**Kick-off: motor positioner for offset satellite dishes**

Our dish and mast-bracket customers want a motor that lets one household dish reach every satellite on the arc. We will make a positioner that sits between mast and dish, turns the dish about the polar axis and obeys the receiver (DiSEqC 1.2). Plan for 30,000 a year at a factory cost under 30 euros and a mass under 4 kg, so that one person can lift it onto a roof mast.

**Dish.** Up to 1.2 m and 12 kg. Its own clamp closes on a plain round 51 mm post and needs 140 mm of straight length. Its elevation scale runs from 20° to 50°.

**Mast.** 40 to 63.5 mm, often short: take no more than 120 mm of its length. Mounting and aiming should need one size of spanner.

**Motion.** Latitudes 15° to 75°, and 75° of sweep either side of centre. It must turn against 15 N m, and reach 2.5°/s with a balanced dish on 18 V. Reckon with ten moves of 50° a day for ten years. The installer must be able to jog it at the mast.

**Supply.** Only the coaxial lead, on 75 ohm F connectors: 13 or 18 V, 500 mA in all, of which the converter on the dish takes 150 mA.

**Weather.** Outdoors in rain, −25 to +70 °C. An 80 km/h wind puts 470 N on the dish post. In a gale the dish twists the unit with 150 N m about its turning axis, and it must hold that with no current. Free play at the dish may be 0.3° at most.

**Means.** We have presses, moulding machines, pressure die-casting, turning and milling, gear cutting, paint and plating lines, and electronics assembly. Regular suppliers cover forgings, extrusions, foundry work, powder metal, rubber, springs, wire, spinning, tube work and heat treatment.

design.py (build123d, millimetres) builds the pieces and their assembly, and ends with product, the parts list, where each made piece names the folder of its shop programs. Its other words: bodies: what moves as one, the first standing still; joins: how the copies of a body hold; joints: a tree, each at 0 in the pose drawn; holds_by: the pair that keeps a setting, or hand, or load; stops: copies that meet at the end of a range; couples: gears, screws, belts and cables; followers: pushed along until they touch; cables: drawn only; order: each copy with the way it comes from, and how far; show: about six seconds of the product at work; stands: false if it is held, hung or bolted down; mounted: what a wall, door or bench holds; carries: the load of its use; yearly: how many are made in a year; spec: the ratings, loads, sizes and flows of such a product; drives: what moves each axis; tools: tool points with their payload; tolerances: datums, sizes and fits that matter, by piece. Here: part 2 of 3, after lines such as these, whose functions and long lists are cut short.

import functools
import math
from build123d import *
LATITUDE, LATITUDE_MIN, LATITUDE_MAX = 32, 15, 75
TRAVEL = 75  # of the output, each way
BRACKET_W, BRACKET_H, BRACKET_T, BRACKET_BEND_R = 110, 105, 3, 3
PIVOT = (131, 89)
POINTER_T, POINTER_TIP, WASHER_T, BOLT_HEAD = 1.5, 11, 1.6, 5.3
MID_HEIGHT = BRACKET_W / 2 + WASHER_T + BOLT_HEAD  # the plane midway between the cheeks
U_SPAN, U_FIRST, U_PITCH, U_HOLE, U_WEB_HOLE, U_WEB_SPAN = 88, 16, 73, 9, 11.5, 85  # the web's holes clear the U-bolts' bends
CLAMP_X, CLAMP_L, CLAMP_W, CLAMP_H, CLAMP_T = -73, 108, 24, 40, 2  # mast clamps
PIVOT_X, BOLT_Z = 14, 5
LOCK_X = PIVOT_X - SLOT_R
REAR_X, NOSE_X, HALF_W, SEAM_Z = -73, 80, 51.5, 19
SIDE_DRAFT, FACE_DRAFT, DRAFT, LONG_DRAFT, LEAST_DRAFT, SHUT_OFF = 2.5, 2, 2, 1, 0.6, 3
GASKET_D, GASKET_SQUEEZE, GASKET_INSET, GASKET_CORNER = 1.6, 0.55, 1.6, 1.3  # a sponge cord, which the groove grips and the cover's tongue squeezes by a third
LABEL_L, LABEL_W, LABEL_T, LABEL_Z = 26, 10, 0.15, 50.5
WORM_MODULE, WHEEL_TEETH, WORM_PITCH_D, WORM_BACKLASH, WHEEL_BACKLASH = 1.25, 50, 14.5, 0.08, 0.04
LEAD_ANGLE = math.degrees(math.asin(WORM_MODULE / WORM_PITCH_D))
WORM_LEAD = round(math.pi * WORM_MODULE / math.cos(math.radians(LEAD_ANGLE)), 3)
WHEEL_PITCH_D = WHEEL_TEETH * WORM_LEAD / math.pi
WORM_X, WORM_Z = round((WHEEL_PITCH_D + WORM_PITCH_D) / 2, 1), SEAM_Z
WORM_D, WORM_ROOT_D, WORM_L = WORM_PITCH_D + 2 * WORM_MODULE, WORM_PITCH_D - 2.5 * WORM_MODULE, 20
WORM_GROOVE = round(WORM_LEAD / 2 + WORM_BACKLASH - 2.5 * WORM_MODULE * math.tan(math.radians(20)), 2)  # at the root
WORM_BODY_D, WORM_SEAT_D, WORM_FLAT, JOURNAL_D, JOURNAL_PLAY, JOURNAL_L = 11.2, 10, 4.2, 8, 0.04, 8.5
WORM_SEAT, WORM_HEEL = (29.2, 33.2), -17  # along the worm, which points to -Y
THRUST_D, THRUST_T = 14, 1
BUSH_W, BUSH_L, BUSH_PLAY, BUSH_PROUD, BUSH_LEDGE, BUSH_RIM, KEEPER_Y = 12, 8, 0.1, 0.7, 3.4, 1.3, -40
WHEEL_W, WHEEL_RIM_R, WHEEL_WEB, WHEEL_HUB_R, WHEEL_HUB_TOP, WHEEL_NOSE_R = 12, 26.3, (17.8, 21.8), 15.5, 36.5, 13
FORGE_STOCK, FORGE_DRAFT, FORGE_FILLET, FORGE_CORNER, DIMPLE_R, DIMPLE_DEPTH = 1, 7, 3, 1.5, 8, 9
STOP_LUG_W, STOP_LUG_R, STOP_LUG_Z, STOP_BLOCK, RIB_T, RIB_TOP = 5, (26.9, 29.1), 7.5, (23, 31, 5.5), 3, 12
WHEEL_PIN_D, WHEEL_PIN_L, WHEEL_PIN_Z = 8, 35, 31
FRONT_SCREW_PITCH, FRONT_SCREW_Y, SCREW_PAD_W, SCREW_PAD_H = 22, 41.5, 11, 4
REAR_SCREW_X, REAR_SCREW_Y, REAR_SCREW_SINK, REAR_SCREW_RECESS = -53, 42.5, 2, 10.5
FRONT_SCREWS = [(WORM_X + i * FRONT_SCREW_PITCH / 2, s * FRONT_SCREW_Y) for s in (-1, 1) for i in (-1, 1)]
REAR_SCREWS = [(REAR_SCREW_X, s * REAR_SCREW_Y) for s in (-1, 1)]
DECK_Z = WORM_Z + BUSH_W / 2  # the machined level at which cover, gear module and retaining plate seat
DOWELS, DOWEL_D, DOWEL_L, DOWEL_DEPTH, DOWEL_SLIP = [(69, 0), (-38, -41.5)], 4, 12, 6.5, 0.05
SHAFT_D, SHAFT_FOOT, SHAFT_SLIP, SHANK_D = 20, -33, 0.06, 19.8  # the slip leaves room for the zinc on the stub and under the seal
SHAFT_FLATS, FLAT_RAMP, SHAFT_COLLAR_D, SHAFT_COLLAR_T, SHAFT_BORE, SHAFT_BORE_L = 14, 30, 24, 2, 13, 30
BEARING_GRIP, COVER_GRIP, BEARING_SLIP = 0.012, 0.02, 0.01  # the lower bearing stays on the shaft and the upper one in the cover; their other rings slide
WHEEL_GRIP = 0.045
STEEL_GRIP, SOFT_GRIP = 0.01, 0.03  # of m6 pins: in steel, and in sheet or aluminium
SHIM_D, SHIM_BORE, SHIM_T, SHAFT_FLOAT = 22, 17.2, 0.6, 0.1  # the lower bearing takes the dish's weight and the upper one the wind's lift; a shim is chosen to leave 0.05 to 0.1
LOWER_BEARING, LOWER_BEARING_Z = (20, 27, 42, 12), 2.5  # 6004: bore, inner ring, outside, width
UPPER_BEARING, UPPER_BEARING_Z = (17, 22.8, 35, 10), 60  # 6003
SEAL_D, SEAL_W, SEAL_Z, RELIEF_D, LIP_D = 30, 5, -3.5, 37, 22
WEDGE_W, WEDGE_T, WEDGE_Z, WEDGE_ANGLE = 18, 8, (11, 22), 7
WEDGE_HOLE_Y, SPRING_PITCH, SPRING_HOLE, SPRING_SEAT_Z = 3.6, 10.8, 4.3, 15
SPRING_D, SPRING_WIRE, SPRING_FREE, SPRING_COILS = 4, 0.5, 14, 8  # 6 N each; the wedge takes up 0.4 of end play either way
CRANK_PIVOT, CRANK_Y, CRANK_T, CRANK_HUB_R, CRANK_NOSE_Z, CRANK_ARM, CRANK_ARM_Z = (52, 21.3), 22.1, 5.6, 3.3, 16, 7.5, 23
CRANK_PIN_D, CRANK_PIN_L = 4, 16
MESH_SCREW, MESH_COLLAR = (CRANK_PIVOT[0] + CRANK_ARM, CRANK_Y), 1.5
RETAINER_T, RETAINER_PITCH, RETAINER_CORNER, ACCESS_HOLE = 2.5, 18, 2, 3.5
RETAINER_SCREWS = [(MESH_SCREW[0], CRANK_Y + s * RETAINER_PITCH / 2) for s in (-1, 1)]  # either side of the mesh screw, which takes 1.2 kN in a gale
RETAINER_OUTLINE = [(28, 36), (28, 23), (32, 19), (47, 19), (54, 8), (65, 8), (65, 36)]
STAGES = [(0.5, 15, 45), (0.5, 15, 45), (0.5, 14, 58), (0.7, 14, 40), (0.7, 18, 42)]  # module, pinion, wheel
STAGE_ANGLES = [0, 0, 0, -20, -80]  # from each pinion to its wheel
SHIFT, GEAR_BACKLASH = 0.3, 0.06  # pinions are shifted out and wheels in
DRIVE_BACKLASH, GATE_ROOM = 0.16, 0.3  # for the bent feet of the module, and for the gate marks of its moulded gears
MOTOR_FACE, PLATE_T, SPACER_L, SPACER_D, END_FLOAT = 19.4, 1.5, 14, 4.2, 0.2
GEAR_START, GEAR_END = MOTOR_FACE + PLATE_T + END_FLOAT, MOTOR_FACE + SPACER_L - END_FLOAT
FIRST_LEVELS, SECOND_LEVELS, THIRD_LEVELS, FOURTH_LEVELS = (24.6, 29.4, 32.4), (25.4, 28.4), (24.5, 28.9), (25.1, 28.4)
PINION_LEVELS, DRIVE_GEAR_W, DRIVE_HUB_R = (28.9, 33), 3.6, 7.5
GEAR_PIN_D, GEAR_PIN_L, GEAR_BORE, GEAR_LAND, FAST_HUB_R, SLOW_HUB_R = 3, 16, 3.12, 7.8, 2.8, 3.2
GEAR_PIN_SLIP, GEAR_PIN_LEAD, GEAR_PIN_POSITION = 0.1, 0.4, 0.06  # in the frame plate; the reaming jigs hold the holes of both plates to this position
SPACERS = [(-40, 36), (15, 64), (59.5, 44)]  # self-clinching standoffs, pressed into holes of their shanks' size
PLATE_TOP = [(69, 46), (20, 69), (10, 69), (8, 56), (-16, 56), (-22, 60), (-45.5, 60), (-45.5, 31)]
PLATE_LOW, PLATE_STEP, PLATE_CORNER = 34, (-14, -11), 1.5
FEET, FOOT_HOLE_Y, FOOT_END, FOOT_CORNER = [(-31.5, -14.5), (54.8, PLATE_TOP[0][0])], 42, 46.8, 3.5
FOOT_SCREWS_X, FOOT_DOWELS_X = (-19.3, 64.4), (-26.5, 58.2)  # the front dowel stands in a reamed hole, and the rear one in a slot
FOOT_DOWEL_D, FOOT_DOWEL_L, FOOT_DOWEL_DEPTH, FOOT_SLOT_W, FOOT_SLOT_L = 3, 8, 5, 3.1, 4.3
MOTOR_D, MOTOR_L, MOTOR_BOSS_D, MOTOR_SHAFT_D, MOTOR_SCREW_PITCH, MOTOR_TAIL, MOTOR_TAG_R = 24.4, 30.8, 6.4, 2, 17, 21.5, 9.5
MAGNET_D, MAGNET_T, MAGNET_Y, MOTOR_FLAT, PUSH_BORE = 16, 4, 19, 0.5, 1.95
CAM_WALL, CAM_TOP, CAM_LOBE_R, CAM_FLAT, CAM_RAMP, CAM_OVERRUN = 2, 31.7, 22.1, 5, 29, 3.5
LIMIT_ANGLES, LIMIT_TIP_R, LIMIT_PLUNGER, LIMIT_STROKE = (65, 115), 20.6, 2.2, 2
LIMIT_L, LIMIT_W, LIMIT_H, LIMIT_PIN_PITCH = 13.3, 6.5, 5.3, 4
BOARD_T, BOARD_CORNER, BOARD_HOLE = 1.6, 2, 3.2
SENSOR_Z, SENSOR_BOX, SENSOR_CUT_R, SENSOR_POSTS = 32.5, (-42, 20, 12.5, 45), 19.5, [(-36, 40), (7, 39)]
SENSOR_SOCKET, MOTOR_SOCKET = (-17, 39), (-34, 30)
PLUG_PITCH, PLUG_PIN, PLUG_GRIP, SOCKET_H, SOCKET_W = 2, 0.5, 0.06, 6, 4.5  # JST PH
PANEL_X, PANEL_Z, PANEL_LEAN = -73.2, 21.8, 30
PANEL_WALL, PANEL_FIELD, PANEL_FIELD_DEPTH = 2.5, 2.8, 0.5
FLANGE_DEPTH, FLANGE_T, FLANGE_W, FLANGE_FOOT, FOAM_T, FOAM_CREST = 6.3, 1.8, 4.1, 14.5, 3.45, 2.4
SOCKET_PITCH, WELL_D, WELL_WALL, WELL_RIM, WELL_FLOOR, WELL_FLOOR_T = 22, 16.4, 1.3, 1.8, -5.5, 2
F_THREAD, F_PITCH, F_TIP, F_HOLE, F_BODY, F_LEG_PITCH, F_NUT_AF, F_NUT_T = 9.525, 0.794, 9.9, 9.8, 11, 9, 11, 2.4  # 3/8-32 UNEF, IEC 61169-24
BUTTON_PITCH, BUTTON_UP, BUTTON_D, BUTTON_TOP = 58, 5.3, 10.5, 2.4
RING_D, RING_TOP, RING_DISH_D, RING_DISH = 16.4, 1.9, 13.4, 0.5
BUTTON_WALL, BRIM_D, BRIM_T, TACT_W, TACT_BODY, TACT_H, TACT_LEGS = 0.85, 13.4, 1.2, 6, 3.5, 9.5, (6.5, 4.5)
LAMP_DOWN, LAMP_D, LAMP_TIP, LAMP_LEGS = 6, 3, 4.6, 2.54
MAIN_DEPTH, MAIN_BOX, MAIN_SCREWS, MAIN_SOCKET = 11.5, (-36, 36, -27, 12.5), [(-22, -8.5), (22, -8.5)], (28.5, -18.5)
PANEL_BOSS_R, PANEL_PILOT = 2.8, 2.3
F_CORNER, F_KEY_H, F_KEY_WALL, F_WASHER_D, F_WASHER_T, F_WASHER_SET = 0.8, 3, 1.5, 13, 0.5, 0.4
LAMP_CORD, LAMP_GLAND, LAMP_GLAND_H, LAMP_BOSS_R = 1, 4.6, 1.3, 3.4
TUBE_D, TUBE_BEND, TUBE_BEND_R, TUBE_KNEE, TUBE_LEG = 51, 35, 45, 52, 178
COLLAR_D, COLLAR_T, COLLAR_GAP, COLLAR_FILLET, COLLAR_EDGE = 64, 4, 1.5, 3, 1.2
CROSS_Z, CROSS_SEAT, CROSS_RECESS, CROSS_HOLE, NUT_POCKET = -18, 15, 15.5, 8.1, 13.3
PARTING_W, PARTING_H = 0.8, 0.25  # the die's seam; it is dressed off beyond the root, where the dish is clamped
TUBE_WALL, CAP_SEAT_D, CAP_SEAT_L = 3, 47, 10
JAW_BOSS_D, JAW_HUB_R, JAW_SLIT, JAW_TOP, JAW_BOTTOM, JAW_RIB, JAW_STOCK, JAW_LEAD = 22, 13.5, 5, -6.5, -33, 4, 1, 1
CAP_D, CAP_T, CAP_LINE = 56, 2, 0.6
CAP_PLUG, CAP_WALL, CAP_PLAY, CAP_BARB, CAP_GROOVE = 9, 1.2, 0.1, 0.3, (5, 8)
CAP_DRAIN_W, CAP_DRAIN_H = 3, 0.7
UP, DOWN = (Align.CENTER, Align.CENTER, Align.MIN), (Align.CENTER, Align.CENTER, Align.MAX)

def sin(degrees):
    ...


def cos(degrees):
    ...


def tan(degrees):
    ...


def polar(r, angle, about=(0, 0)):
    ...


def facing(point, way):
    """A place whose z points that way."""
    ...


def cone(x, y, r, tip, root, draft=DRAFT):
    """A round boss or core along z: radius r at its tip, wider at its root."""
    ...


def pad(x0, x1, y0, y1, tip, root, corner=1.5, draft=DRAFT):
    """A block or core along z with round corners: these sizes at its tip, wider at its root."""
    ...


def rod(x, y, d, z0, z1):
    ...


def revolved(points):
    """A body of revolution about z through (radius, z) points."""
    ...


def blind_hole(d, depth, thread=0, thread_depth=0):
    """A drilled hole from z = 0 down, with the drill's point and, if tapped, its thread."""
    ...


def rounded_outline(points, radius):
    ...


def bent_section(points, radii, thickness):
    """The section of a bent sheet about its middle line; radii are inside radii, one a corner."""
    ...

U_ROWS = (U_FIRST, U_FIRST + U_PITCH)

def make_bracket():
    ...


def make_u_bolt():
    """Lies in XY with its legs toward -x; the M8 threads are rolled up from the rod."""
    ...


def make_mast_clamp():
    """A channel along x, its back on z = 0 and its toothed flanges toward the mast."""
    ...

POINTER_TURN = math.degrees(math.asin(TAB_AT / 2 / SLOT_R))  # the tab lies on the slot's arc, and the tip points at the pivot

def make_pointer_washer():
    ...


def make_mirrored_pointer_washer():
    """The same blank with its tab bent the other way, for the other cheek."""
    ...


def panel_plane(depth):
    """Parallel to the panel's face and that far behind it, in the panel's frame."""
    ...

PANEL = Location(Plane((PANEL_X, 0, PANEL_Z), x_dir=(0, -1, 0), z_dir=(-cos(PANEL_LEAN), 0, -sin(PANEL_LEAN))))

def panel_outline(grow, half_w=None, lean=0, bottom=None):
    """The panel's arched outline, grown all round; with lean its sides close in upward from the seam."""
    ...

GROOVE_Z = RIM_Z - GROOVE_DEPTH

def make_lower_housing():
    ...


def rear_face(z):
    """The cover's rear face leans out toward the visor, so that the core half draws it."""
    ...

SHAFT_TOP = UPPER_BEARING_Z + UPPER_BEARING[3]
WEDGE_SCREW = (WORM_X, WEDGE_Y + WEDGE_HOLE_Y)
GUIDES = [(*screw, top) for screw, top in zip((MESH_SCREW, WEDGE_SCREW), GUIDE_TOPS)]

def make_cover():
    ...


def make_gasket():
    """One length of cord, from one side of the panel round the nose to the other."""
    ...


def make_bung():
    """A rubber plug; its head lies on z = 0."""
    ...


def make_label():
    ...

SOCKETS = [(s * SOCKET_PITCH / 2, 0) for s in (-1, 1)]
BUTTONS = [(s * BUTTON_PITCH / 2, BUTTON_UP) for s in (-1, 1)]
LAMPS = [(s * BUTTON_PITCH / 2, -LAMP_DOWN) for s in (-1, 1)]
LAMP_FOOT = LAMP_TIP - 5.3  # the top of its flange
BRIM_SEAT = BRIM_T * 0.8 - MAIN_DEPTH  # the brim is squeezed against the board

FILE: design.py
def panel_slab(front, back):
    """All that lies between two depths behind the panel's face."""
    return Solid.extrude(panel_plane(front) * Face.make_rect(400, 400), (0, 0, (front - back) / cos(PANEL_LEAN)))


def panel_openings():
    """The wells and the holes for sockets, buttons and lamps."""
    with BuildPart() as p:
        add([cone(x, y, WELL_D / 2 - 0.25, WELL_FLOOR, 10, 1.2) for x, y in SOCKETS])
        add([rod(x, y, F_HOLE, WELL_FLOOR - WELL_FLOOR_T, WELL_FLOOR) for x, y in SOCKETS])
        add([cone(x, y, BUTTON_D / 2 + 0.05, BRIM_SEAT, RING_TOP, 0.6) for x, y in BUTTONS])
        add([cone(x, y, RING_DISH_D / 2, RING_TOP - RING_DISH, RING_TOP) for x, y in BUTTONS])
        add([rod(x, y, LAMP_D + 0.2, LAMP_FOOT + LAMP_GLAND_H, 6) for x, y in LAMPS])
    return p.part


def make_panel():
    back, well_r, floor, key = FLANGE_DEPTH + FLANGE_T, WELL_D / 2 + WELL_WALL, WELL_FLOOR - WELL_FLOOR_T, F_BODY / 2 + 0.1
    with BuildPart() as behind:
        add([cone(x, y, well_r - 0.2, floor, 8, 1) for x, y in SOCKETS])
        add([cone(x, y, BRIM_D / 2 + 0.1, BRIM_SEAT, 4, 1) for x, y in BUTTONS])
        add([cone(x, y, PANEL_BOSS_R, -MAIN_DEPTH, 8, 0.7) for x, y in MAIN_SCREWS])
        add([cone(x, y, LAMP_BOSS_R, LAMP_FOOT, 4, 1) for x, y in LAMPS])
        for x, y in SOCKETS:  # a square key takes the spanner's torque off the socket's solder joints
            add(pad(x - key - F_KEY_WALL, x + key + F_KEY_WALL, y - key - F_KEY_WALL, y + key + F_KEY_WALL, floor - F_KEY_H, floor, F_CORNER + F_KEY_WALL, 1))
            add(pad(x - key, x + key, y - key, y + key, floor, floor - F_KEY_H, F_CORNER - 0.1, 1), mode=Mode.SUBTRACT)
        add(panel_slab(1, 30), mode=Mode.INTERSECT)
    with BuildPart() as before:
        add([rod(x, y, 2 * well_r, -10, 10) for x, y in SOCKETS])
        add([cone(x, y, RING_D / 2 - 0.2, RING_TOP, -10, 1.5) for x, y in BUTTONS])
        add(panel_slab(-30, 1), mode=Mode.INTERSECT)
        add(Compound([rod(x, y, 2 * well_r + 0.02, -10, 11) for x, y in SOCKETS]) & panel_slab(-30, -WELL_RIM), mode=Mode.SUBTRACT)
    with BuildPart() as p:
        loft([panel_plane(0) * panel_outline(-0.1), panel_plane(back) * panel_outline(0)], ruled=True)
        extrude(panel_plane(back) * panel_outline(FLANGE_W, bottom=FLANGE_FOOT - back * tan(PANEL_LEAN)), FLANGE_T / cos(PANEL_LEAN), dir=(0, 0, 1))
        loft([panel_plane(PANEL_WALL) * panel_outline(-PANEL_WALL), panel_plane(back) * panel_outline(0.1 - PANEL_WALL)], ruled=True, mode=Mode.SUBTRACT)
        extrude(panel_plane(0) * panel_outline(-PANEL_FIELD), PANEL_FIELD_DEPTH / cos(PANEL_LEAN), dir=(0, 0, -1), mode=Mode.SUBTRACT)
        add([behind.part, before.part])
        add(panel_openings(), mode=Mode.SUBTRACT)
        add([rod(x, y, LAMP_GLAND, LAMP_FOOT - 1, LAMP_FOOT + LAMP_GLAND_H) for x, y in LAMPS], mode=Mode.SUBTRACT)
        add([cone(x, y, PANEL_PILOT / 2 - 0.1, 2.2, -MAIN_DEPTH, 0.5) for x, y in MAIN_SCREWS], mode=Mode.SUBTRACT)
    return p.part


def make_panel_seal():
    """A 4 mm foam strip over the top and down the sides of the flange; the lower edge faces the ground and drains.
    Its narrow, greased crest and its bevelled ends lead the rear walls onto it."""
    # The rear walls squeeze it to 2.6 to 2.9; it is drawn half squeezed
    foot = FLANGE_FOOT - (FLANGE_DEPTH + FLANGE_T) * tan(PANEL_LEAN)
    with BuildPart() as p:
        loft([panel_plane(FLANGE_DEPTH) * panel_outline(FLANGE_W, bottom=foot), panel_plane(FLANGE_DEPTH - FOAM_T) * panel_outline(FOAM_CREST, bottom=foot + FOAM_T)], ruled=True)
        extrude(panel_plane(FLANGE_DEPTH) * panel_outline(0.1), FOAM_T / cos(PANEL_LEAN), dir=(0, 0, 1), mode=Mode.SUBTRACT)
    return p.part


def make_button_cover():
    """A silicone hat on the board; the pip under its crown presses the switch."""
    r, top, inner = BUTTON_D / 2, MAIN_DEPTH + BUTTON_TOP, BUTTON_D / 2 - BUTTON_WALL
    with BuildPart() as p:
        with BuildSketch(Plane.XZ):
            with BuildLine():
                Polyline((r, top - 0.8), (r, BRIM_T), (BRIM_D / 2, BRIM_T), (BRIM_D / 2, 0), (inner, 0), (inner, top - 1.7), (2, top - 1.3), (1.6, TACT_H + 0.3), (0, TACT_H + 0.3), (0, top))
                TangentArc((0, top), (r, top - 0.8), tangent=(1, 0))
            make_face()
        revolve(axis=Axis.Z)
    return p.part


F_LEGS = [(0, 0), *((i * F_LEG_PITCH / 2, j * F_LEG_PITCH / 2) for i in (-1, 1) for j in (-1, 1))]
TACT_PINS = [(i * TACT_LEGS[0] / 2, j * TACT_LEGS[1] / 2) for j in (1, -1) for i in (-1, 1)]
LAMP_PINS = [(i * LAMP_LEGS / 2, 0) for i in (-1, 1)]
LIMIT_PINS = [(0, k * LIMIT_PIN_PITCH) for k in (-1, 0, 1)]
LIMIT_R = LIMIT_TIP_R + LIMIT_PLUNGER + LIMIT_W / 2
F_LEG_D, TACT_PIN_D, LAMP_PIN_D, LIMIT_PIN_D, PIN_PLAY, PIN_L = 1.2, 0.8, 0.6, 0.9, 0.3, 3


def plug_pins(ways):
    return [((k - (ways - 1) / 2) * PLUG_PITCH, 0) for k in range(ways)]


def make_f_socket():
    """Board-mounted F socket, 3/8-32 UNEF, 75 ohm; the board is at z = 0."""
    shoulder, tip = MAIN_DEPTH + WELL_FLOOR - WELL_FLOOR_T, MAIN_DEPTH + F_TIP
    with BuildPart() as p:
        Cylinder(F_THREAD / 2, tip, align=UP)
        chamfer(p.edges().sort_by(Axis.Z)[-1], 0.5)
        with BuildSketch():
            RectangleRounded(F_BODY, F_BODY, F_CORNER)
        extrude(amount=shoulder)
        add([rod(x, y, F_LEG_D, -PIN_L, 0) for x, y in F_LEGS])
        add([rod(0, 0, 7, tip - 0.8, tip), rod(0, 0, 1.6, tip - 8, tip)], mode=Mode.SUBTRACT)
    return p.part


def make_tact_switch():
    with BuildPart() as p:
        Box(TACT_W, TACT_W, TACT_BODY, align=UP)
        Cone(1.75, 1.5, TACT_H, align=UP)
        add([rod(x, y, TACT_PIN_D, -PIN_L, 1) for x, y in TACT_PINS])
    return p.part


def make_lamp():
    """A 3 mm LED on long legs; the board is at z = 0."""
    tip, foot = MAIN_DEPTH + LAMP_TIP, MAIN_DEPTH + LAMP_FOOT
    with BuildPart() as p:
        add(rod(0, 0, LAMP_D, foot, tip))
        fillet(p.edges().sort_by(Axis.Z)[-1], LAMP_D / 2 - 0.1)
        add([rod(0, 0, 3.8, foot - 1, foot), *(rod(x, y, LAMP_PIN_D, -PIN_L, foot) for x, y in LAMP_PINS)])
    return p.part


def make_socket(ways):
    length = (ways + 1) * PLUG_PITCH
    with BuildPart() as p:
        Box(length, SOCKET_W, SOCKET_H, align=UP)
        with Locations((0, 0, SOCKET_H)):
            Box(length - 1, SOCKET_W - 1, SOCKET_H - 1.5, align=DOWN, mode=Mode.SUBTRACT)
            with Locations((0, SOCKET_W / 2, 0)):  # keyway
                Box(length - 4.5, 2, SOCKET_H - 1.5, align=DOWN, mode=Mode.SUBTRACT)
        add([rod(x, y, PLUG_PIN, -PIN_L, 0) for x, y in plug_pins(ways)])
    return p.part


def make_plug(ways):
    length = (ways + 1) * PLUG_PITCH
    with BuildPart() as p:
        with Locations((0, 0, 1.5)):
            Box(length - 1 + PLUG_GRIP, SOCKET_W - 1 + PLUG_GRIP, SOCKET_H - 1.5, align=UP)
            with Locations((0, SOCKET_W / 2 - 0.5, 0)):
                Box(length - 4.6, 1, SOCKET_H - 1.5, align=UP)
        with Locations((0, 0, SOCKET_H)):
            Box(length - 0.2, SOCKET_W, 2, align=UP)
    return p.part


def make_limit_switch():
    """Subminiature snap switch under the board (z = 0); its plunger points to -x."""
    with BuildPart() as p:
        Box(LIMIT_W, LIMIT_L, LIMIT_H, align=DOWN)
        add([rod(x, y, LIMIT_PIN_D, 0, PIN_L) for x, y in LIMIT_PINS])
        with Locations(facing((-LIMIT_W / 2, 0, -LIMIT_H / 2), (1, 0, 0))):
            Cylinder(1.25, 2.5 + LIMIT_STROKE, align=UP, mode=Mode.SUBTRACT)
    return p.part


def make_limit_plunger():
    with BuildPart() as p:
        with Locations(facing((-LIMIT_W / 2 - LIMIT_PLUNGER, 0, -LIMIT_H / 2), (1, 0, 0))):
            Cylinder(1.2, LIMIT_PLUNGER + 2.5, align=UP)
        fillet(p.edges().sort_by(Axis.X)[0], 1.1)
    return p.part


def pin_holes(places, pins, d):
    """(x, y, hole) for the pins of a part that stands at each (x, y, angle)."""
    return [(x + u * cos(a) - v * sin(a), y + u * sin(a) + v * cos(a), d + PIN_PLAY) for x, y, a in places for u, v in pins]


def make_board(outline, screws, holes):
    with BuildPart() as p:
        with BuildSketch():
            add(outline)
            for x, y, d in [*holes, *((x, y, BOARD_HOLE) for x, y in screws)]:
                with Locations((x, y)):
                    Circle(d / 2, mode=Mode.SUBTRACT)
        extrude(amount=BOARD_T)
    return p.part


def board_outline(box, cut_r=0):
    x0, x1, y0, y1 = box
    with BuildSketch() as s:
        Polygon((x0, y0), (x1, y0), (x1, y1), (x0, y1), align=None)
        if cut_r:
            Circle(cut_r, mode=Mode.SUBTRACT)
        fillet(s.vertices(), BOARD_CORNER)
    return s.sketch.face()


def make_main_board():
    holes = pin_holes([(*MAIN_SOCKET, 0)], plug_pins(5), PLUG_PIN)
    for places, pins, d in ((SOCKETS, F_LEGS, F_LEG_D), (BUTTONS, TACT_PINS, TACT_PIN_D), (LAMPS, LAMP_PINS, LAMP_PIN_D)):
        holes += pin_holes([(x, y, 0) for x, y in places], pins, d)
    return make_board(board_outline(MAIN_BOX), MAIN_SCREWS, holes)


def make_sensor_board():
    holes = pin_holes([(*polar(LIMIT_R, a), a) for a in LIMIT_ANGLES], LIMIT_PINS, LIMIT_PIN_D)
    holes += pin_holes([(*SENSOR_SOCKET, 0)], plug_pins(5), PLUG_PIN) + pin_holes([(*MOTOR_SOCKET, 0)], plug_pins(2), PLUG_PIN)
    return make_board(board_outline(SENSOR_BOX, SENSOR_CUT_R), SENSOR_POSTS, holes)


# ======== Output shaft, wheel and tube


def gear_face(module, teeth, shift=0.0, backlash=GEAR_BACKLASH, helix=0.0):
    """An involute gear of 20 degrees with a tooth on +x."""
    pitch = module * teeth / cos(helix) / 2
    angle = math.atan(tan(20) / cos(helix))
    base, tip, root = pitch * math.cos(angle), pitch + module * (1 + shift), pitch - module * (1.25 - shift)
    thick = (module * (math.pi / 2 + 2 * shift * tan(20)) - backlash) / cos(helix)

    def half(r):
        roll = math.acos(min(base / r, 1))
        return math.degrees(thick / 2 / pitch + math.tan(angle) - angle - math.tan(roll) + roll)

    foot = max(base, root) if base > root + 0.1 * module else root
    edges = []
    for k in range(teeth):
        a = 360 * k / teeth
        for s in (-1, 1):
            edges.append(Edge.make_three_point_arc(*[polar(r, a + s * half(r)) for r in (foot, (foot + tip) / 2, tip)]))
            if foot > root:
                edges.append(Edge.make_line(polar(root, a + s * half(foot)), polar(foot, a + s * half(foot))))
        edges.append(Edge.make_line(polar(tip, a - half(tip)), polar(tip, a + half(tip))))
        edges.append(Edge.make_line(polar(root, a + half(foot)), polar(root, a + 360 / teeth - half(foot))))
    return Face(Wire(edges))


COLLAR_FOOT = LOWER_BEARING_Z + LOWER_BEARING[3]  # the lower bearing and the wheel are pressed up to the shaft's collar
WHEEL_FOOT, FLAT_TOP = COLLAR_FOOT + SHAFT_COLLAR_T, JAW_TOP - JAW_LEAD
SLIP_R, LOWER_SEAT_R, WHEEL_SEAT_R = ((SHAFT_D + over) / 2 for over in (-SHAFT_SLIP, BEARING_GRIP, WHEEL_GRIP))
UPPER_SEAT_R, SHAFT_SHOULDER = (UPPER_BEARING[0] - BEARING_SLIP) / 2, UPPER_BEARING_Z - SHAFT_FLOAT - SHIM_T
SHAFT_STUB = [(SLIP_R - 0.6, SHAFT_FOOT), (SLIP_R, SHAFT_FOOT + 1.5), (SLIP_R, LOWER_BEARING_Z - 0.5), (LOWER_SEAT_R, LOWER_BEARING_Z), (LOWER_SEAT_R, COLLAR_FOOT),
              (SHAFT_COLLAR_D / 2, COLLAR_FOOT)]
SHAFT_HEAD = [(SHAFT_COLLAR_D / 2, WHEEL_FOOT), (WHEEL_SEAT_R, WHEEL_FOOT), (WHEEL_SEAT_R, WHEEL_HUB_TOP), (SHANK_D / 2, WHEEL_HUB_TOP + 1),
              (SHANK_D / 2, SHAFT_SHOULDER), (UPPER_SEAT_R, SHAFT_SHOULDER), (UPPER_SEAT_R, SHAFT_TOP - 0.6), (UPPER_SEAT_R - 0.6, SHAFT_TOP)]


def make_output_shaft():
    """Two flats drive the tube. The cross hole opens on them, clear of the seal's lip, and their ramps lead the lip onto its land."""
    flat, out = (SHAFT_FLATS - SHAFT_SLIP) / 2, SHAFT_D / 2 + 0.3
    with BuildPart() as p:
        add(revolved([(0, SHAFT_FOOT), *SHAFT_STUB, *SHAFT_HEAD, (0, SHAFT_TOP)]))
        with BuildSketch(Plane.YZ):
            Polygon((flat, SHAFT_FOOT), (out, SHAFT_FOOT), (out, FLAT_TOP + (out - flat) / tan(FLAT_RAMP)), (flat, FLAT_TOP), align=None)
            mirror(about=Plane.YZ)
        extrude(amount=SHAFT_D, both=True, mode=Mode.SUBTRACT)
        add(Pos(0, 0, SHAFT_TOP) * blind_hole(SHAFT_BORE, SHAFT_BORE_L), mode=Mode.SUBTRACT)
        for z, d in ((CROSS_Z, CROSS_HOLE), (WHEEL_PIN_Z, WHEEL_PIN_D - STEEL_GRIP)):
            with Locations(facing((0, 0, z), (0, 1, 0))):
                Cylinder(d / 2, 2 * SHAFT_D, mode=Mode.SUBTRACT)
    return p.part


WHEEL_D = WHEEL_PITCH_D + 2 * WORM_MODULE
WHEEL_LOW, WHEEL_HIGH = WORM_Z - WHEEL_W / 2, WORM_Z + WHEEL_W / 2


def wheel_forging():
    """Parted round the middle of the rim; the stop lug stands under the rim."""
    (under, over), lean = WHEEL_WEB, tan(FORGE_DRAFT)
    foot, top, high = COLLAR_FOOT - FORGE_STOCK, WHEEL_HUB_TOP + FORGE_STOCK, WHEEL_HIGH + FORGE_STOCK
    nose, hub, rim, tip = WHEEL_NOSE_R, WHEEL_HUB_R + FORGE_STOCK, WHEEL_RIM_R, WHEEL_D / 2 + FORGE_STOCK
    dimple = DIMPLE_R - DIMPLE_DEPTH * tan(FORGE_DRAFT + 3)
    with BuildPart() as p:
        with BuildSketch(Plane.XZ) as s:
            Polygon((0, foot + DIMPLE_DEPTH), (dimple, foot + DIMPLE_DEPTH), (DIMPLE_R, foot), (nose, foot), (nose + (under - foot) * lean, under),
                    (rim - (under - WHEEL_LOW) * lean, under), (rim, WHEEL_LOW), (tip, WHEEL_LOW), (tip + (high - WORM_Z) * lean, WORM_Z), (tip, high), (rim, high),
                    (rim - (high - over) * lean, over), (hub + (top - over) * lean, over), (hub, top), (DIMPLE_R, top), (dimple, top - DIMPLE_DEPTH), (0, top - DIMPLE_DEPTH), align=None)
            hollows = s.vertices().filter_by(lambda v: v.X > 0 and (round(v.Y, 1) in WHEEL_WEB or v.X < DIMPLE_R - 1))
            fillet(hollows, FORGE_FILLET)
            fillet(s.vertices().filter_by(lambda v: min(abs(v.Y - z) for z in (foot, top, WHEEL_LOW, high)) < 0.001), FORGE_CORNER)
        revolve(axis=Axis.Z)
        add(pad(-STOP_LUG_R[1], -STOP_LUG_R[0], -STOP_LUG_W / 2, STOP_LUG_W / 2, STOP_LUG_Z, WHEEL_LOW + 2, 1, 5))
    return p.part


def make_worm_wheel():
    """Wheel and worm are case-hardened to 60 HRC and run in moly grease. Their teeth touch at points: 1400 to 1800 MPa at 15 N m and 16 mm/s;
    at rest under 150 N m, 3100 to 3900 MPa, where the case dents from 4200, and 750 MPa at the roots."""
    # Plain helical teeth without a throat
    teeth = gear_face(WORM_MODULE, WHEEL_TEETH, backlash=WHEEL_BACKLASH, helix=LEAD_ANGLE)
    levels = [Pos(0, 0, WORM_Z + s) * Rot(0, 0, math.degrees(2 * s * tan(LEAD_ANGLE) / WHEEL_PITCH_D)) * teeth for s in (-WHEEL_W / 2, WHEEL_W / 2)]
    r, ring, lug, relief = SHAFT_D / 2, WHEEL_RIM_R + 2, STOP_LUG_R[1] + 1, WHEEL_NOSE_R + 2
    turned = revolved([(r, WHEEL_FOOT + 0.5), (r + 0.5, WHEEL_FOOT), (relief, WHEEL_FOOT), (relief, 0), (lug, 0), (lug, WHEEL_LOW),
                       (ring, WHEEL_LOW), (ring, WHEEL_HIGH), (WHEEL_HUB_R, WHEEL_HIGH),
                       (WHEEL_HUB_R, WHEEL_HUB_TOP - 0.5), (WHEEL_HUB_R - 0.5, WHEEL_HUB_TOP), (r, WHEEL_HUB_TOP)])
    with BuildPart() as p:
        loft(levels, ruled=True)
        add(rod(0, 0, 2 * ring, 0, WHEEL_HUB_TOP), mode=Mode.SUBTRACT)
        add(wheel_forging() & turned)
        with Locations(facing((0, 0, WHEEL_PIN_Z), (0, 1, 0))):
            Cylinder((WHEEL_PIN_D - STEEL_GRIP) / 2, WHEEL_PIN_L, mode=Mode.SUBTRACT)
    return p.part


CAM_FOOT, CAM_BORE_R = WHEEL_HIGH, WHEEL_HUB_R + 0.1
CAM_LOBES = (LIMIT_ANGLES[0] - TRAVEL - CAM_OVERRUN - CAM_FLAT, LIMIT_ANGLES[1] + TRAVEL + CAM_OVERRUN + CAM_FLAT)


def cam_room():
    """The limit cam's bore and the hollows of its lobes."""
    crest, ramp = CAM_LOBE_R - CAM_WALL, CAM_RAMP - 5
    with BuildPart() as p:
        add(cone(0, 0, CAM_BORE_R, CAM_TOP, CAM_FOOT, SHUT_OFF))
        with BuildSketch(Plane.XY.offset(CAM_FOOT)):
            for a in CAM_LOBES:
                Polygon(*[polar(r, a + b) for r, b in ((CAM_BORE_R - 1, -ramp), (crest, -CAM_FLAT), (crest, CAM_FLAT), (CAM_BORE_R - 1, ramp))], align=None)
        extrude(amount=CAM_TOP - CAM_FOOT, taper=0.6)
    return p.part


def make_limit_cam():
    """A ring on the wheel's hub, keyed by the cross pin; each lobe trips its switch a degree past the travel."""
    crest = CAM_LOBE_R + 0.15
    with BuildPart() as p:
        add(cone(0, 0, CAM_BORE_R + CAM_WALL - 0.2, CAM_TOP, CAM_FOOT, 2))
        with BuildSketch(Plane.XY.offset(CAM_FOOT)) as lobes:
            for a in CAM_LOBES:
                Polygon(*[polar(r, a + b) for r, b in ((CAM_BORE_R + 1, -CAM_RAMP), (crest, -CAM_FLAT), (crest, CAM_FLAT), (CAM_BORE_R + 1, CAM_RAMP))], align=None)
            fillet(lobes.vertices().filter_by(lambda v: math.hypot(v.X, v.Y) > CAM_LOBE_R), 4)
        extrude(amount=CAM_TOP - CAM_FOOT, taper=0.6)
        add(cam_room(), mode=Mode.SUBTRACT)
        with BuildSketch(Plane.XZ):
            with Locations((0, WHEEL_PIN_Z + 5)):
                SlotCenterToCenter(10, WHEEL_PIN_D + 0.1, rotation=90)
        extrude(amount=CAM_LOBE_R, both=True, mode=Mode.SUBTRACT)
    return p.part


def leg_plane(along, sideways=0.0):
    """Square to the tube's long leg, that far from the knee."""
    return Plane((sideways * cos(TUBE_BEND) - along * sin(TUBE_BEND), 0, -TUBE_KNEE - along * cos(TUBE_BEND) - sideways * sin(TUBE_BEND)),
                 x_dir=(cos(TUBE_BEND), 0, -sin(TUBE_BEND)), z_dir=(-sin(TUBE_BEND), 0, -cos(TUBE_BEND)))


def bent_bar(d, top, leg):
    """A round bar along the tube's centre line."""
    end = leg_plane(leg).origin
    with BuildPart() as p:
        with BuildLine(Plane.XZ):
            FilletPolyline((0, top), (0, -TUBE_KNEE), (end.X, end.Z), radius=TUBE_BEND_R)
        with BuildSketch(Plane.XY.offset(top)):
            Circle(d / 2)
        sweep()
    return p.part


def jaw_opening(grow=0.0):
    """The section of the shaft's stub, with its two flats."""
    with BuildSketch() as s:
        Circle(SHAFT_D / 2 + grow)
        Rectangle(TUBE_D, SHAFT_FLATS + 2 * grow, mode=Mode.INTERSECT)
    return s.sketch.face()


def tube_room(past=0):
    """The tube's hollow, running on past both ends. It leaves two jaws, which the cross bolt draws onto the shaft's flats.
    At 20 N m the bolt gives 12 kN, and the flats stay shut to 170 N m before friction helps."""
    with BuildPart() as jaws:
        add(rod(0, 0, 2 * JAW_HUB_R, JAW_BOTTOM, JAW_TOP))
        with Locations((0, 0, JAW_TOP)):
            Box(JAW_RIB, TUBE_D, JAW_TOP - JAW_BOTTOM, align=DOWN)
        with Locations(facing((0, 0, CROSS_Z), (0, 1, 0))):
            Cylinder(JAW_BOSS_D / 2, TUBE_D)
        with BuildSketch():
            Rectangle(TUBE_D, JAW_SLIT)
            add(jaw_opening(-JAW_STOCK))
        extrude(amount=JAW_BOTTOM, mode=Mode.SUBTRACT)
    with BuildPart() as p:
        add(bent_bar(TUBE_D - 2 * TUBE_WALL, past - COLLAR_GAP, TUBE_LEG + past))
        add(jaws.part, mode=Mode.SUBTRACT)
    return p.part


def tube_outside():
    r, rim, under = TUBE_D / 2, COLLAR_D / 2, -COLLAR_GAP - COLLAR_T
    with BuildPart() as p:
        add(bent_bar(TUBE_D, under - COLLAR_FILLET - 1, TUBE_LEG))
        with BuildSketch(Plane.XZ) as collar:
            Polygon((0, -COLLAR_GAP), (rim, -COLLAR_GAP), (rim, under + 0.3), (r, under - 0.3), (r, under - COLLAR_FILLET - 1), (0, under - COLLAR_FILLET - 1), align=None)
            fillet(collar.vertices().filter_by(lambda v: v.X > r + 1 and v.Y < under + 1), COLLAR_EDGE)
            fillet(collar.vertices().filter_by(lambda v: abs(v.X - r) < 0.1 and v.Y > under - 1), COLLAR_FILLET)
        revolve(axis=Axis.Z)
        add([rod(s * (r + PARTING_H - PARTING_W / 2), 0, PARTING_W, under, TUBE_BEND_R * tan(TUBE_BEND / 2) - TUBE_KNEE + 0.5) for s in (-1, 1)])
        with BuildSketch(Plane.XY.offset(-COLLAR_GAP)):  # pointer
            Polygon((rim - 1, -3), (rim + 2, -0.5), (rim + 2, 0.5), (rim - 1, 3), align=None)
        extrude(amount=1.3 - COLLAR_T)
        for s in (-1, 1):
            split(bisect_by=Plane((0, 0, -COLLAR_GAP), z_dir=(0, -s * sin(LEAST_DRAFT), -cos(LEAST_DRAFT))))
        add(facing((0, 0, CROSS_Z), (0, 1, 0)) * cone(0, 0, CROSS_RECESS / 2, CROSS_SEAT, r + 1, 3), mode=Mode.SUBTRACT)
        with BuildSketch(Plane.XZ.offset(r + 1)):
            with Locations((0, CROSS_Z)):
                RegularPolygon(NUT_POCKET / 2 + (r + 1 - CROSS_SEAT) * tan(3), 6, major_radius=False)
        extrude(amount=CROSS_SEAT - r - 1, taper=3, mode=Mode.SUBTRACT)
    return p.part


CAP_GROOVE_D = CAP_SEAT_D + 2 * CAP_BARB + 2 * CAP_PLAY


def make_tube():
    seat = CAP_SEAT_D / 2
    with BuildPart() as p:
        add(tube_outside())
        add(tube_room(1), mode=Mode.SUBTRACT)
        extrude(Plane.XY.offset(FLAT_TOP) * jaw_opening(), FLAT_TOP - JAW_BOTTOM, dir=(0, 0, -1), mode=Mode.SUBTRACT)
        loft([Plane.XY.offset(FLAT_TOP) * jaw_opening(), Plane.XY.offset(JAW_TOP) * jaw_opening(JAW_LEAD)], ruled=True, mode=Mode.SUBTRACT)
        add(Location(leg_plane(TUBE_LEG)) * revolved([(0, 0), (seat + 0.4, 0), (seat, -0.4), (seat, -CAP_SEAT_L), (0, -CAP_SEAT_L)]), mode=Mode.SUBTRACT)
        add(Location(leg_plane(TUBE_LEG)) * rod(0, 0, CAP_GROOVE_D, -CAP_GROOVE[0], -CAP_GROOVE[1]), mode=Mode.SUBTRACT)
        with Locations(facing((0, 0, CROSS_Z), (0, 1, 0))):
            Cylinder(CROSS_HOLE / 2, TUBE_D, mode=Mode.SUBTRACT)
    return p.part


def make_end_cap():
    """The tube's end is at z = 0, the plug below it."""
    r, barb, catch = (CAP_SEAT_D - CAP_PLAY) / 2, CAP_SEAT_D / 2 + CAP_BARB, -CAP_GROOVE[0]
    with BuildPart() as p:
        add(revolved([(0, CAP_T), (CAP_D / 2 - 0.5, CAP_T), (CAP_D / 2, CAP_T - 0.5), (CAP_D / 2, 0), (r, 0), (r - 0.06, catch - 0.05), (barb, catch - 0.05),
                      (barb - 0.02, catch - 1), (r - 0.3, -CAP_PLUG), (r - CAP_WALL + 0.12, -CAP_PLUG), (r - CAP_WALL, 0), (0, 0)]))
        with Locations((0, 0, CAP_DRAIN_H)):  # lets out the rain that gets past the collar, at any latitude
            Box(CAP_D, CAP_DRAIN_W, CAP_PLUG + CAP_DRAIN_H, align=DOWN, mode=Mode.SUBTRACT)
        with Locations((0, 0, CAP_T)):  # sighting line, in the plane of the bend
            Box(CAP_D, CAP_LINE, 0.25, align=DOWN, mode=Mode.SUBTRACT)
    return p.part


# ======== Worm and backlash adjuster

JOURNAL_R = (JOURNAL_D - JOURNAL_PLAY) / 2
WORM_ENDS = (WORM_HEEL - JOURNAL_L, WORM_SEAT[1] + JOURNAL_L)
WORM_PROFILE = [(0, WORM_ENDS[0]), (JOURNAL_R - 0.5, WORM_ENDS[0]), (JOURNAL_R, WORM_ENDS[0] + 0.5), (JOURNAL_R, WORM_HEEL), (WORM_BODY_D / 2, WORM_HEEL),
                (WORM_BODY_D / 2, -WORM_L / 2 - 1.5), (WORM_D / 2, -WORM_L / 2 + 1.4), (WORM_D / 2, WORM_L / 2 - 1.4), (WORM_BODY_D / 2, WORM_L / 2 + 1.5),
                (WORM_BODY_D / 2, WORM_SEAT[0]), (WORM_SEAT_D / 2, WORM_SEAT[0]), (WORM_SEAT_D / 2, WORM_SEAT[1] - 0.3), (WORM_SEAT_D / 2 - 0.3, WORM_SEAT[1]),
                (JOURNAL_R, WORM_SEAT[1]), (JOURNAL_R, WORM_ENDS[1] - 0.5), (JOURNAL_R - 0.5, WORM_ENDS[1]), (0, WORM_ENDS[1])]


def make_worm():
    """One right-hand start; along z, with the drive gear's seat at the top."""
    root, over = WORM_ROOT_D / 2, WORM_D / 2 + 0.3
    wide = WORM_GROOVE / 2 + (over - root) * tan(20)
    section = Face(Wire.make_polygon([(root, 0, -WORM_GROOVE / 2), (over, 0, -wide), (over, 0, wide), (root, 0, WORM_GROOVE / 2)]))
    groove = Solid.sweep(section, Edge.make_helix(WORM_LEAD, WORM_LEAD, root), is_frenet=True)
    with BuildPart() as p:
        add(revolved(WORM_PROFILE))
        for turn in range(-4, 3):
            add(Pos(0, 0, (turn + 0.5) * WORM_LEAD) * groove, mode=Mode.SUBTRACT)
        with Locations((WORM_FLAT, 0, WORM_SEAT[0])):
            Box(2, WORM_SEAT_D, WORM_SEAT[1] - WORM_SEAT[0], align=(Align.MIN, Align.CENTER, Align.MIN), mode=Mode.SUBTRACT)
    return p.part


def make_worm_bush(bore=JOURNAL_D):
    """Its round edges lead it into its pocket; the worm set is gripped by both bushes, which squares them and keeps the rest on."""
    with BuildPart() as p:
        with BuildSketch():
            RectangleRounded(BUSH_W - BUSH_PLAY, BUSH_W - BUSH_PLAY, 1)
            Circle(bore / 2, mode=Mode.SUBTRACT)
        extrude(amount=BUSH_L)
    return p.part


WEDGE_H = WEDGE_Z[1] - WEDGE_Z[0]
SPRING_HOLES = [(s * SPRING_PITCH / 2, WEDGE_HOLE_Y) for s in (-1, 1)]
SPRING_L = DECK_Z - SPRING_SEAT_Z


def wedge_blank():
    """Its square face on y = 0 and its top on z = 0."""
    with BuildPart() as p:
        with BuildSketch(Plane.YZ):
            add(rounded_outline([(0, 0), (0, -WEDGE_H), (WEDGE_T - WEDGE_H * tan(WEDGE_ANGLE), -WEDGE_H), (WEDGE_T, 0)], 0.5))
        extrude(amount=WEDGE_W / 2, both=True)
    return p.part


def make_wedge():
    with BuildPart() as p:
        add(wedge_blank())
        add([rod(x, y, SPRING_HOLE, SPRING_SEAT_Z - WEDGE_Z[1], 0) for x, y in SPRING_HOLES], mode=Mode.SUBTRACT)
        add(rod(0, WEDGE_HOLE_Y, 3, -WEDGE_H, 0), mode=Mode.SUBTRACT)
    return p.part


def make_wedge_spring():
    return make_ring(SPRING_D - 2 * SPRING_WIRE, SPRING_D, SPRING_L)

def make_bell_crank(bore=CRANK_PIN_D - STEEL_GRIP):
    """Pivot at the origin; the mesh screw presses the arm down, and the nose pushes the bush toward the wheel."""
    nose_x, nose_z = WORM_X + (BUSH_W - BUSH_PLAY) / 2 - CRANK_PIVOT[0], CRANK_NOSE_Z - CRANK_PIVOT[1]
    arm, top, r = CRANK_ARM + 2.5, CRANK_ARM_Z - CRANK_PIVOT[1], CRANK_HUB_R
    with BuildPart() as p:
        with BuildSketch():
            add(rounded_outline([(nose_x, nose_z - 2.5), (0, nose_z - 2.5), (arm, top - 3.5), (arm, top), (r + 1, top), (r - 1, r), (-r, r), (nose_x, nose_z + 2.5)], 1.5))
            Circle(bore / 2, mode=Mode.SUBTRACT)
        extrude(amount=CRANK_T / 2, both=True)
    return p.part


def make_retaining_plate():
    with BuildPart() as p:
        extrude(rounded_outline(RETAINER_OUTLINE, RETAINER_CORNER), RETAINER_T, dir=(0, 0, 1))
        add(rod(*MESH_SCREW, 4 + RETAINER_T, RETAINER_T, RETAINER_T + MESH_COLLAR))
        for places, d in ((RETAINER_SCREWS, 4.5), ([MESH_SCREW], 4), ([WEDGE_SCREW], ACCESS_HOLE)):
            with Locations(*places):
                Hole(d / 2)
    return p.part


# ======== Gear module


def gear_train():
    """The six axes from the motor to the worm, and the angle at which each shaft stands so that its teeth mesh."""
    axes, turns = [(WORM_X, WORM_Z)], [0]
    for (module, small, large), angle in zip(STAGES[::-1], STAGE_ANGLES[::-1]):
        axes.insert(0, polar(-module * (small + large) / 2, angle, axes[0]))
        turns.insert(0, angle - (180 - large * (angle + 180 - turns[0])) / small)
    return axes, turns


AXES, TURNS = gear_train()
MOTOR_AXIS, GEAR_AXES = AXES[0], AXES[1:5]
MOTOR_SCREWS = [(MOTOR_AXIS[0], MOTOR_AXIS[1] + s * MOTOR_SCREW_PITCH / 2) for s in (-1, 1)]


def pinion_face(stage):
    return gear_face(STAGES[stage][0], STAGES[stage][1], SHIFT)


def wheel_face(stage, backlash=GEAR_BACKLASH):
    return gear_face(STAGES[stage][0], STAGES[stage][2], -SHIFT, backlash)


def teeth_between(face, z0, z1):
    return Solid.extrude(Pos(0, 0, z0) * face, (0, 0, z1 - z0))


def flatted(d, flat):
    """A circle with a flat on +x, that far from its centre."""
    with BuildSketch() as s:
        Circle(d / 2)
        with Locations((flat, 0)):
            Rectangle(d, d, align=(Align.MIN, Align.CENTER), mode=Mode.SUBTRACT)
    return s.sketch.face()


def make_motor_pinion():
    """Pushed onto the motor's flat; the flat's end and the frame plate keep it in place."""
    with BuildPart() as p:
        add(teeth_between(pinion_face(0), *PINION_LEVELS))
        add(teeth_between(flatted(PUSH_BORE, MOTOR_FLAT), *PINION_LEVELS), mode=Mode.SUBTRACT)
    return p.part


def make_first_gear():
    a, b, c = FIRST_LEVELS
    with BuildPart() as p:
        add([cone(0, 0, FAST_HUB_R, GEAR_START, a, 1), teeth_between(pinion_face(1), a, b), teeth_between(wheel_face(0), b, c), cone(0, 0, FAST_HUB_R, GEAR_END - GATE_ROOM, c, 1)])
        add([rod(0, 0, GEAR_BORE, GEAR_START, GEAR_END), cone(0, 0, GEAR_BORE / 2 + 0.1, GEAR_END - GEAR_LAND, GEAR_START, 1)], mode=Mode.SUBTRACT)
    return p.part


def make_second_gear():
    a, b = SECOND_LEVELS
    with BuildPart() as p:
        add([teeth_between(pinion_face(2), GEAR_START + GATE_ROOM, a), teeth_between(wheel_face(1), a, b), cone(0, 0, FAST_HUB_R, GEAR_END, b, 1)])
        add([rod(0, 0, GEAR_BORE, GEAR_START, GEAR_END), cone(0, 0, GEAR_BORE / 2 + 0.1, GEAR_START + GEAR_LAND, GEAR_END, 1)], mode=Mode.SUBTRACT)
    return p.part


def make_third_gear():
    a, b = THIRD_LEVELS
    with BuildPart() as p:
        add([teeth_between(wheel_face(2), GEAR_START, a), teeth_between(pinion_face(3), a, b), rod(0, 0, 2 * SLOW_HUB_R, b, GEAR_END)])
        add(rod(0, 0, GEAR_BORE, GEAR_START, GEAR_END), mode=Mode.SUBTRACT)
    return p.part


def make_fourth_gear():
    a, b = FOURTH_LEVELS
    with BuildPart() as p:
        add([rod(0, 0, 2 * SLOW_HUB_R, GEAR_START, a), teeth_between(wheel_face(3), a, b), teeth_between(pinion_face(4), b, GEAR_END)])
        add(rod(0, 0, GEAR_BORE, GEAR_START, GEAR_END), mode=Mode.SUBTRACT)
    return p.part


def make_drive_gear():
    """On the worm's flat, shut in between its shoulder and the thrust washer."""
    start, end = WORM_SEAT
    with BuildPart() as p:
        add([teeth_between(wheel_face(4, DRIVE_BACKLASH), start, start + DRIVE_GEAR_W), rod(0, 0, 2 * DRIVE_HUB_R, start + DRIVE_GEAR_W, end)])
        add(teeth_between(flatted(WORM_SEAT_D + 0.1, WORM_FLAT + 0.04), start, end), mode=Mode.SUBTRACT)
    return p.part


MOTOR_PLATE_OUTLINE = [*PLATE_TOP, (PLATE_STEP[0], PLATE_TOP[-1][1]), (PLATE_STEP[1], PLATE_LOW), (PLATE_TOP[0][0], PLATE_LOW)]
FOOT_BEND_Z = DECK_Z + 2 * PLATE_T  # where the feet's bends begin
FOOT_L, FOOT_HOLE_Z = (y - MOTOR_FACE - SPACER_L for y in (FOOT_END, FOOT_HOLE_Y))


def frame_plate_outline(foot_end):
    """With its two feet reaching down to foot_end."""
    low, ((a, b), (c, d)) = PLATE_TOP[-1][1], FEET
    return [*PLATE_TOP, (a, low), (a, foot_end), (b, foot_end), (b, low), (c, low), (c, foot_end), (d, foot_end)]


def make_motor_plate():
    with BuildPart() as p:
        extrude(rounded_outline(MOTOR_PLATE_OUTLINE, PLATE_CORNER), PLATE_T, dir=(0, 0, 1))
        for places, d in ((GEAR_AXES, GEAR_PIN_D - SOFT_GRIP), (SPACERS, SPACER_D), (MOTOR_SCREWS, 3.4), ([MOTOR_AXIS], MOTOR_BOSS_D + 0.1)):
            with Locations(*places):
                Hole(d / 2)
    return p.part


def make_frame_plate():
    mid = PLATE_T / 2
    section = bent_section([(PLATE_TOP[1][1] + 1, mid), (DECK_Z + mid, mid), (DECK_Z + mid, FOOT_L + 1)], [PLATE_T], PLATE_T)
    with BuildPart() as p:
        extrude(Plane.YZ * section, NOSE_X, both=True)
        extrude(rounded_outline(frame_plate_outline(DECK_Z - 5), PLATE_CORNER), FOOT_L, dir=(0, 0, 1), mode=Mode.INTERSECT)
        fillet(p.edges().filter_by(Axis.Y).group_by(Axis.Z)[-1], FOOT_CORNER)
        add([rod(x, y, 3.4, 0, PLATE_T) for x, y in SPACERS], mode=Mode.SUBTRACT)
        with Locations(*[facing((x, y, 0), (0, 0, -1)) for x, y in GEAR_AXES]):
            CounterSinkHole((GEAR_PIN_D + GEAR_PIN_SLIP) / 2, GEAR_PIN_D / 2 + GEAR_PIN_LEAD, PLATE_T, 90)
        with BuildSketch(Plane((0, DECK_Z, FOOT_HOLE_Z), x_dir=(1, 0, 0), z_dir=(0, 1, 0))):
            with Locations(*[(x, 0) for x in FOOT_SCREWS_X]):
                Circle(4.5 / 2)
            with Locations((FOOT_DOWELS_X[0], 0)):
                SlotOverall(FOOT_SLOT_L, FOOT_SLOT_W)
            with Locations((FOOT_DOWELS_X[1], 0)):
                Circle((FOOT_DOWEL_D + DOWEL_SLIP) / 2)
        extrude(amount=PLATE_T, mode=Mode.SUBTRACT)
    return p.part


ROTOR_D, ROTOR_L = 15.5, 20


def make_motor_can():
    """Size 370 can motor: its face on z = 0, two solder tags behind."""
    with BuildPart() as p:
        Cylinder(MOTOR_D / 2, MOTOR_L, align=DOWN)
        fillet(p.edges().filter_by(GeomType.CIRCLE), 0.8)
        add(rod(0, 0, MOTOR_BOSS_D, -MOTOR_L - 2, 1.7))
        with Locations(*[(s * MOTOR_TAG_R, 0, -MOTOR_L) for s in (-1, 1)]):
            Box(0.5, 2, 3, align=DOWN)
        add([rod(0, 0, MOTOR_SHAFT_D + 0.04, -MOTOR_L - 2, 1.7), rod(0, 0, ROTOR_D + 0.6, -ROTOR_L - 4.2, -3.8)], mode=Mode.SUBTRACT)
        add([rod(0, s * MOTOR_SCREW_PITCH / 2, 3, -3.2, 0) for s in (-1, 1)], mode=Mode.SUBTRACT)
    return p.part


def make_motor_rotor():
    with BuildPart() as p:
        add([rod(0, 0, MOTOR_SHAFT_D, -MOTOR_FACE - MOTOR_TAIL, PINION_LEVELS[0] - MOTOR_FACE), rod(0, 0, ROTOR_D, -ROTOR_L - 4, -4)])
        add(teeth_between(flatted(MOTOR_SHAFT_D, MOTOR_FLAT), *(z - MOTOR_FACE for z in PINION_LEVELS)))
    return p.part


# ======== Standard parts


def make_ring(bore, outside, height):
    with BuildPart() as p:
        with BuildSketch():
            Circle(outside / 2)
            Circle(bore / 2, mode=Mode.SUBTRACT)
        extrude(amount=height)
    return p.part


def make_pin(d, length):
    edge = d / 10
    return revolved([(0, 0), (d / 2 - edge, 0), (d / 2, edge), (d / 2, length - edge), (d / 2 - edge, length), (0, length)])


def make_hexagon(across, height, bore=0, shank=(), collar=0):
    """A nut, or with shank (d, length) a bolt; collar is a lock nut's nylon ring."""
    corner = across / cos(30) / 2
    edge = min((corner - across / 2) * 0.8, height / 4)
    with BuildPart() as p:
        with BuildSketch():
            RegularPolygon(corner, 6)
        extrude(amount=height)
        add(revolved([(0, 0), (across / 2, 0), (corner + 0.01, edge), (corner + 0.01, height - edge), (across / 2, height), (0, height)]), mode=Mode.INTERSECT)
        if collar:
            add(cone(0, 0, 0.4 * across, height + collar, height, 20))
        if shank:
            add(rod(0, 0, shank[0], -shank[1], 0))
        else:
            Hole(bore / 2)
    return p.part


def make_screw(d, length, head_d=0, head_h=0, rim=0, socket=0):
    """A cap, pan or button head (rim: the height of its cylindrical part), or a set screw; without socket it has a cross recess."""
    with BuildPart() as p:
        add(revolved([(0, 0), (0, -length), (0.38 * d, -length), (d / 2, 0.12 * d - length), (d / 2, 0)]))
        if head_d:
            Cylinder(head_d / 2, head_h, align=UP)
            fillet(p.edges().sort_by(Axis.Z)[-1], head_h - rim)
        with BuildSketch(Plane.XY.offset(head_h)):
            if socket:
                RegularPolygon(socket / 2, 6, major_radius=False)
            else:
                Rectangle(0.9 * d, 0.2 * d)
                Rectangle(0.2 * d, 0.9 * d)
        extrude(amount=-0.55 * (head_h or d), mode=Mode.SUBTRACT)
    return p.part


def make_shaft_seal():
    """Radial lip seal 20 x 30 x 5."""
    r, out = SLIP_R, SEAL_D / 2
    return revolved([(r + 1, 0), (out, 0), (out, SEAL_W), (out - 1.2, SEAL_W), (out - 1.2, 1.3), (r + 1.8, 1.3), (r + 1.5, SEAL_W - 1), (r + 0.5, SEAL_W - 1), (r, SEAL_W - 2)])


# ======== Places

MOUNT = Pos(0, 0, MID_HEIGHT)
HOUSING = MOUNT * Location(Plane(PIVOT, x_dir=(sin(LATITUDE), cos(LATITUDE), 0), z_dir=(-cos(LATITUDE), sin(LATITUDE), 0))) * Pos(-PIVOT_X, 0, -BOLT_Z)
MODULE = HOUSING * Location(Plane.XZ)
FRONT = HOUSING * PANEL
BOARD_FRONT = FRONT * Pos(0, 0, -MAIN_DEPTH)
MAIN_BOARD = BOARD_FRONT * Rot(0, 180, 0)
SENSOR_BOARD = HOUSING * Pos(0, 0, SENSOR_Z)
SHAFTS = [MODULE * Pos(*axis) * Rot(0, 0, turn) for axis, turn in zip(AXES, TURNS)]
LIMITS = [SENSOR_BOARD * Rot(0, 0, a) * Pos(LIMIT_R, 0, 0) for a in LIMIT_ANGLES]
MOTOR = MODULE * Pos(*MOTOR_AXIS, MOTOR_FACE)
CLAMPS = [MOUNT * Location(Plane((CLAMP_X, y, 0), x_dir=(0, 0, 1), z_dir=(1, 0, 0))) for y in U_ROWS]
U_NUTS = [MOUNT * facing((CLAMP_X, y, s * U_SPAN / 2), (-1, 0, 0)) for y in U_ROWS for s in (-1, 1)]
PIVOT_BOLTS, LOCK_BOLTS = ([HOUSING * Location(Plane((x, s * BRACKET_W / 2, BOLT_Z), x_dir=(1, 0, 0), z_dir=(0, s, 0))) for s in (-1, 1)] for x in (PIVOT_X, LOCK_X))
HARNESS_ENDS = [MAIN_BOARD * Pos(*MAIN_SOCKET, BOARD_T), SENSOR_BOARD * Pos(*SENSOR_SOCKET, BOARD_T)]
MOTOR_PLUG = SENSOR_BOARD * Pos(*MOTOR_SOCKET, BOARD_T)
FLIP = Rot(180, 0, 0)

if __name__ == "__main__":
    u_bolt, mast_clamp, bung, bush, spring, button_cover = make_u_bolt(), make_mast_clamp(), make_bung(), make_worm_bush(), make_wedge_spring(), make_button_cover()
    washer, nut, bolt = make_ring(8.4, 16, WASHER_T), make_hexagon(13, 6.8, 8), make_hexagon(13, BOLT_HEAD, shank=(8, 20))
    front_screw, rear_screw = make_screw(5, 40, 9.5, 2.75, 0.4, 3), make_screw(5, 35, 9.5, 3.7, 1.7)
    cap_screw, small_screw, motor_screw, board_screw = make_screw(4, 10, 7, 4, 3.6, 3), make_screw(3, 6, 5.6, 2.4, 1.1), make_screw(3, 4, 5.6, 2.4, 1.1), make_screw(2.9, 9.5, 5.5, 2.4, 1.3)
    dowel, gear_pin, spacer, thrust = make_pin(DOWEL_D, DOWEL_L), make_pin(GEAR_PIN_D, GEAR_PIN_L), make_ring(3, SPACER_D, SPACER_L), make_ring(JOURNAL_D + 0.1, THRUST_D, THRUST_T)
    module_dowel = make_pin(FOOT_DOWEL_D, FOOT_DOWEL_L)
    f_socket, f_nut, tact, lamp = make_f_socket(), make_hexagon(F_NUT_AF, F_NUT_T, F_THREAD), make_tact_switch(), make_lamp()
    f_washer, lamp_ring = make_ring(F_THREAD, F_WASHER_D, F_WASHER_T), Torus((LAMP_D + LAMP_CORD) / 2, LAMP_CORD / 2)
    limit, plunger, socket, plug = make_limit_switch(), make_limit_plunger(), make_socket(5), make_plug(5)
    assembly = Compound(children=[
        MOUNT * make_bracket(),  # Bracket-1
        *[MOUNT * Pos(0, y, 0) * Rot(90, 0, 0) * u_bolt for y in U_ROWS],  # U-bolt
        *[place * mast_clamp for place in CLAMPS],  # Mast clamp
        *[place * washer for place in U_NUTS + PIVOT_BOLTS],  # Washer
        *[place * Pos(0, 0, WASHER_T) * nut for place in U_NUTS],  # Clamp nut
        LOCK_BOLTS[0] * Rot(0, 0, -POINTER_TURN) * make_pointer_washer(),  # Pointer washer-1
        LOCK_BOLTS[1] * Rot(0, 0, 180 + POINTER_TURN) * make_mirrored_pointer_washer(),  # Mirrored pointer washer-1
        *[place * Pos(0, 0, WASHER_T) * bolt for place in PIVOT_BOLTS],  # Pivot bolt
        *[place * Pos(0, 0, POINTER_T) * bolt for place in LOCK_BOLTS],  # Lock bolt
        HOUSING * make_lower_housing(),  # Lower housing-1
        HOUSING * make_cover(),  # Cover-1
        HOUSING * Pos(0, 0, GROOVE_Z + GASKET_D / 2) * make_gasket(),  # Gasket-1
        *[HOUSING * Pos(*guide) * bung for guide in GUIDES],  # Access plug
        HOUSING * Location(Plane((rear_face(LABEL_Z), 0, LABEL_Z), x_dir=(0, -1, 0), z_dir=(-cos(LONG_DRAFT), 0, -sin(LONG_DRAFT)))) * make_label(),  # Rating label-1
        *[HOUSING * Pos(x, y, -SCREW_PAD_H) * FLIP * front_screw for x, y in FRONT_SCREWS],  # Front screw
        *[HOUSING * Pos(x, y, REAR_SCREW_SINK) * FLIP * rear_screw for x, y in REAR_SCREWS],  # Rear screw
        *[HOUSING * Pos(x, y, DECK_Z - DOWEL_DEPTH) * dowel for x, y in DOWELS],  # Dowel
        HOUSING * make_output_shaft(),  # Output shaft-1
        HOUSING * make_worm_wheel(),  # Worm wheel-1
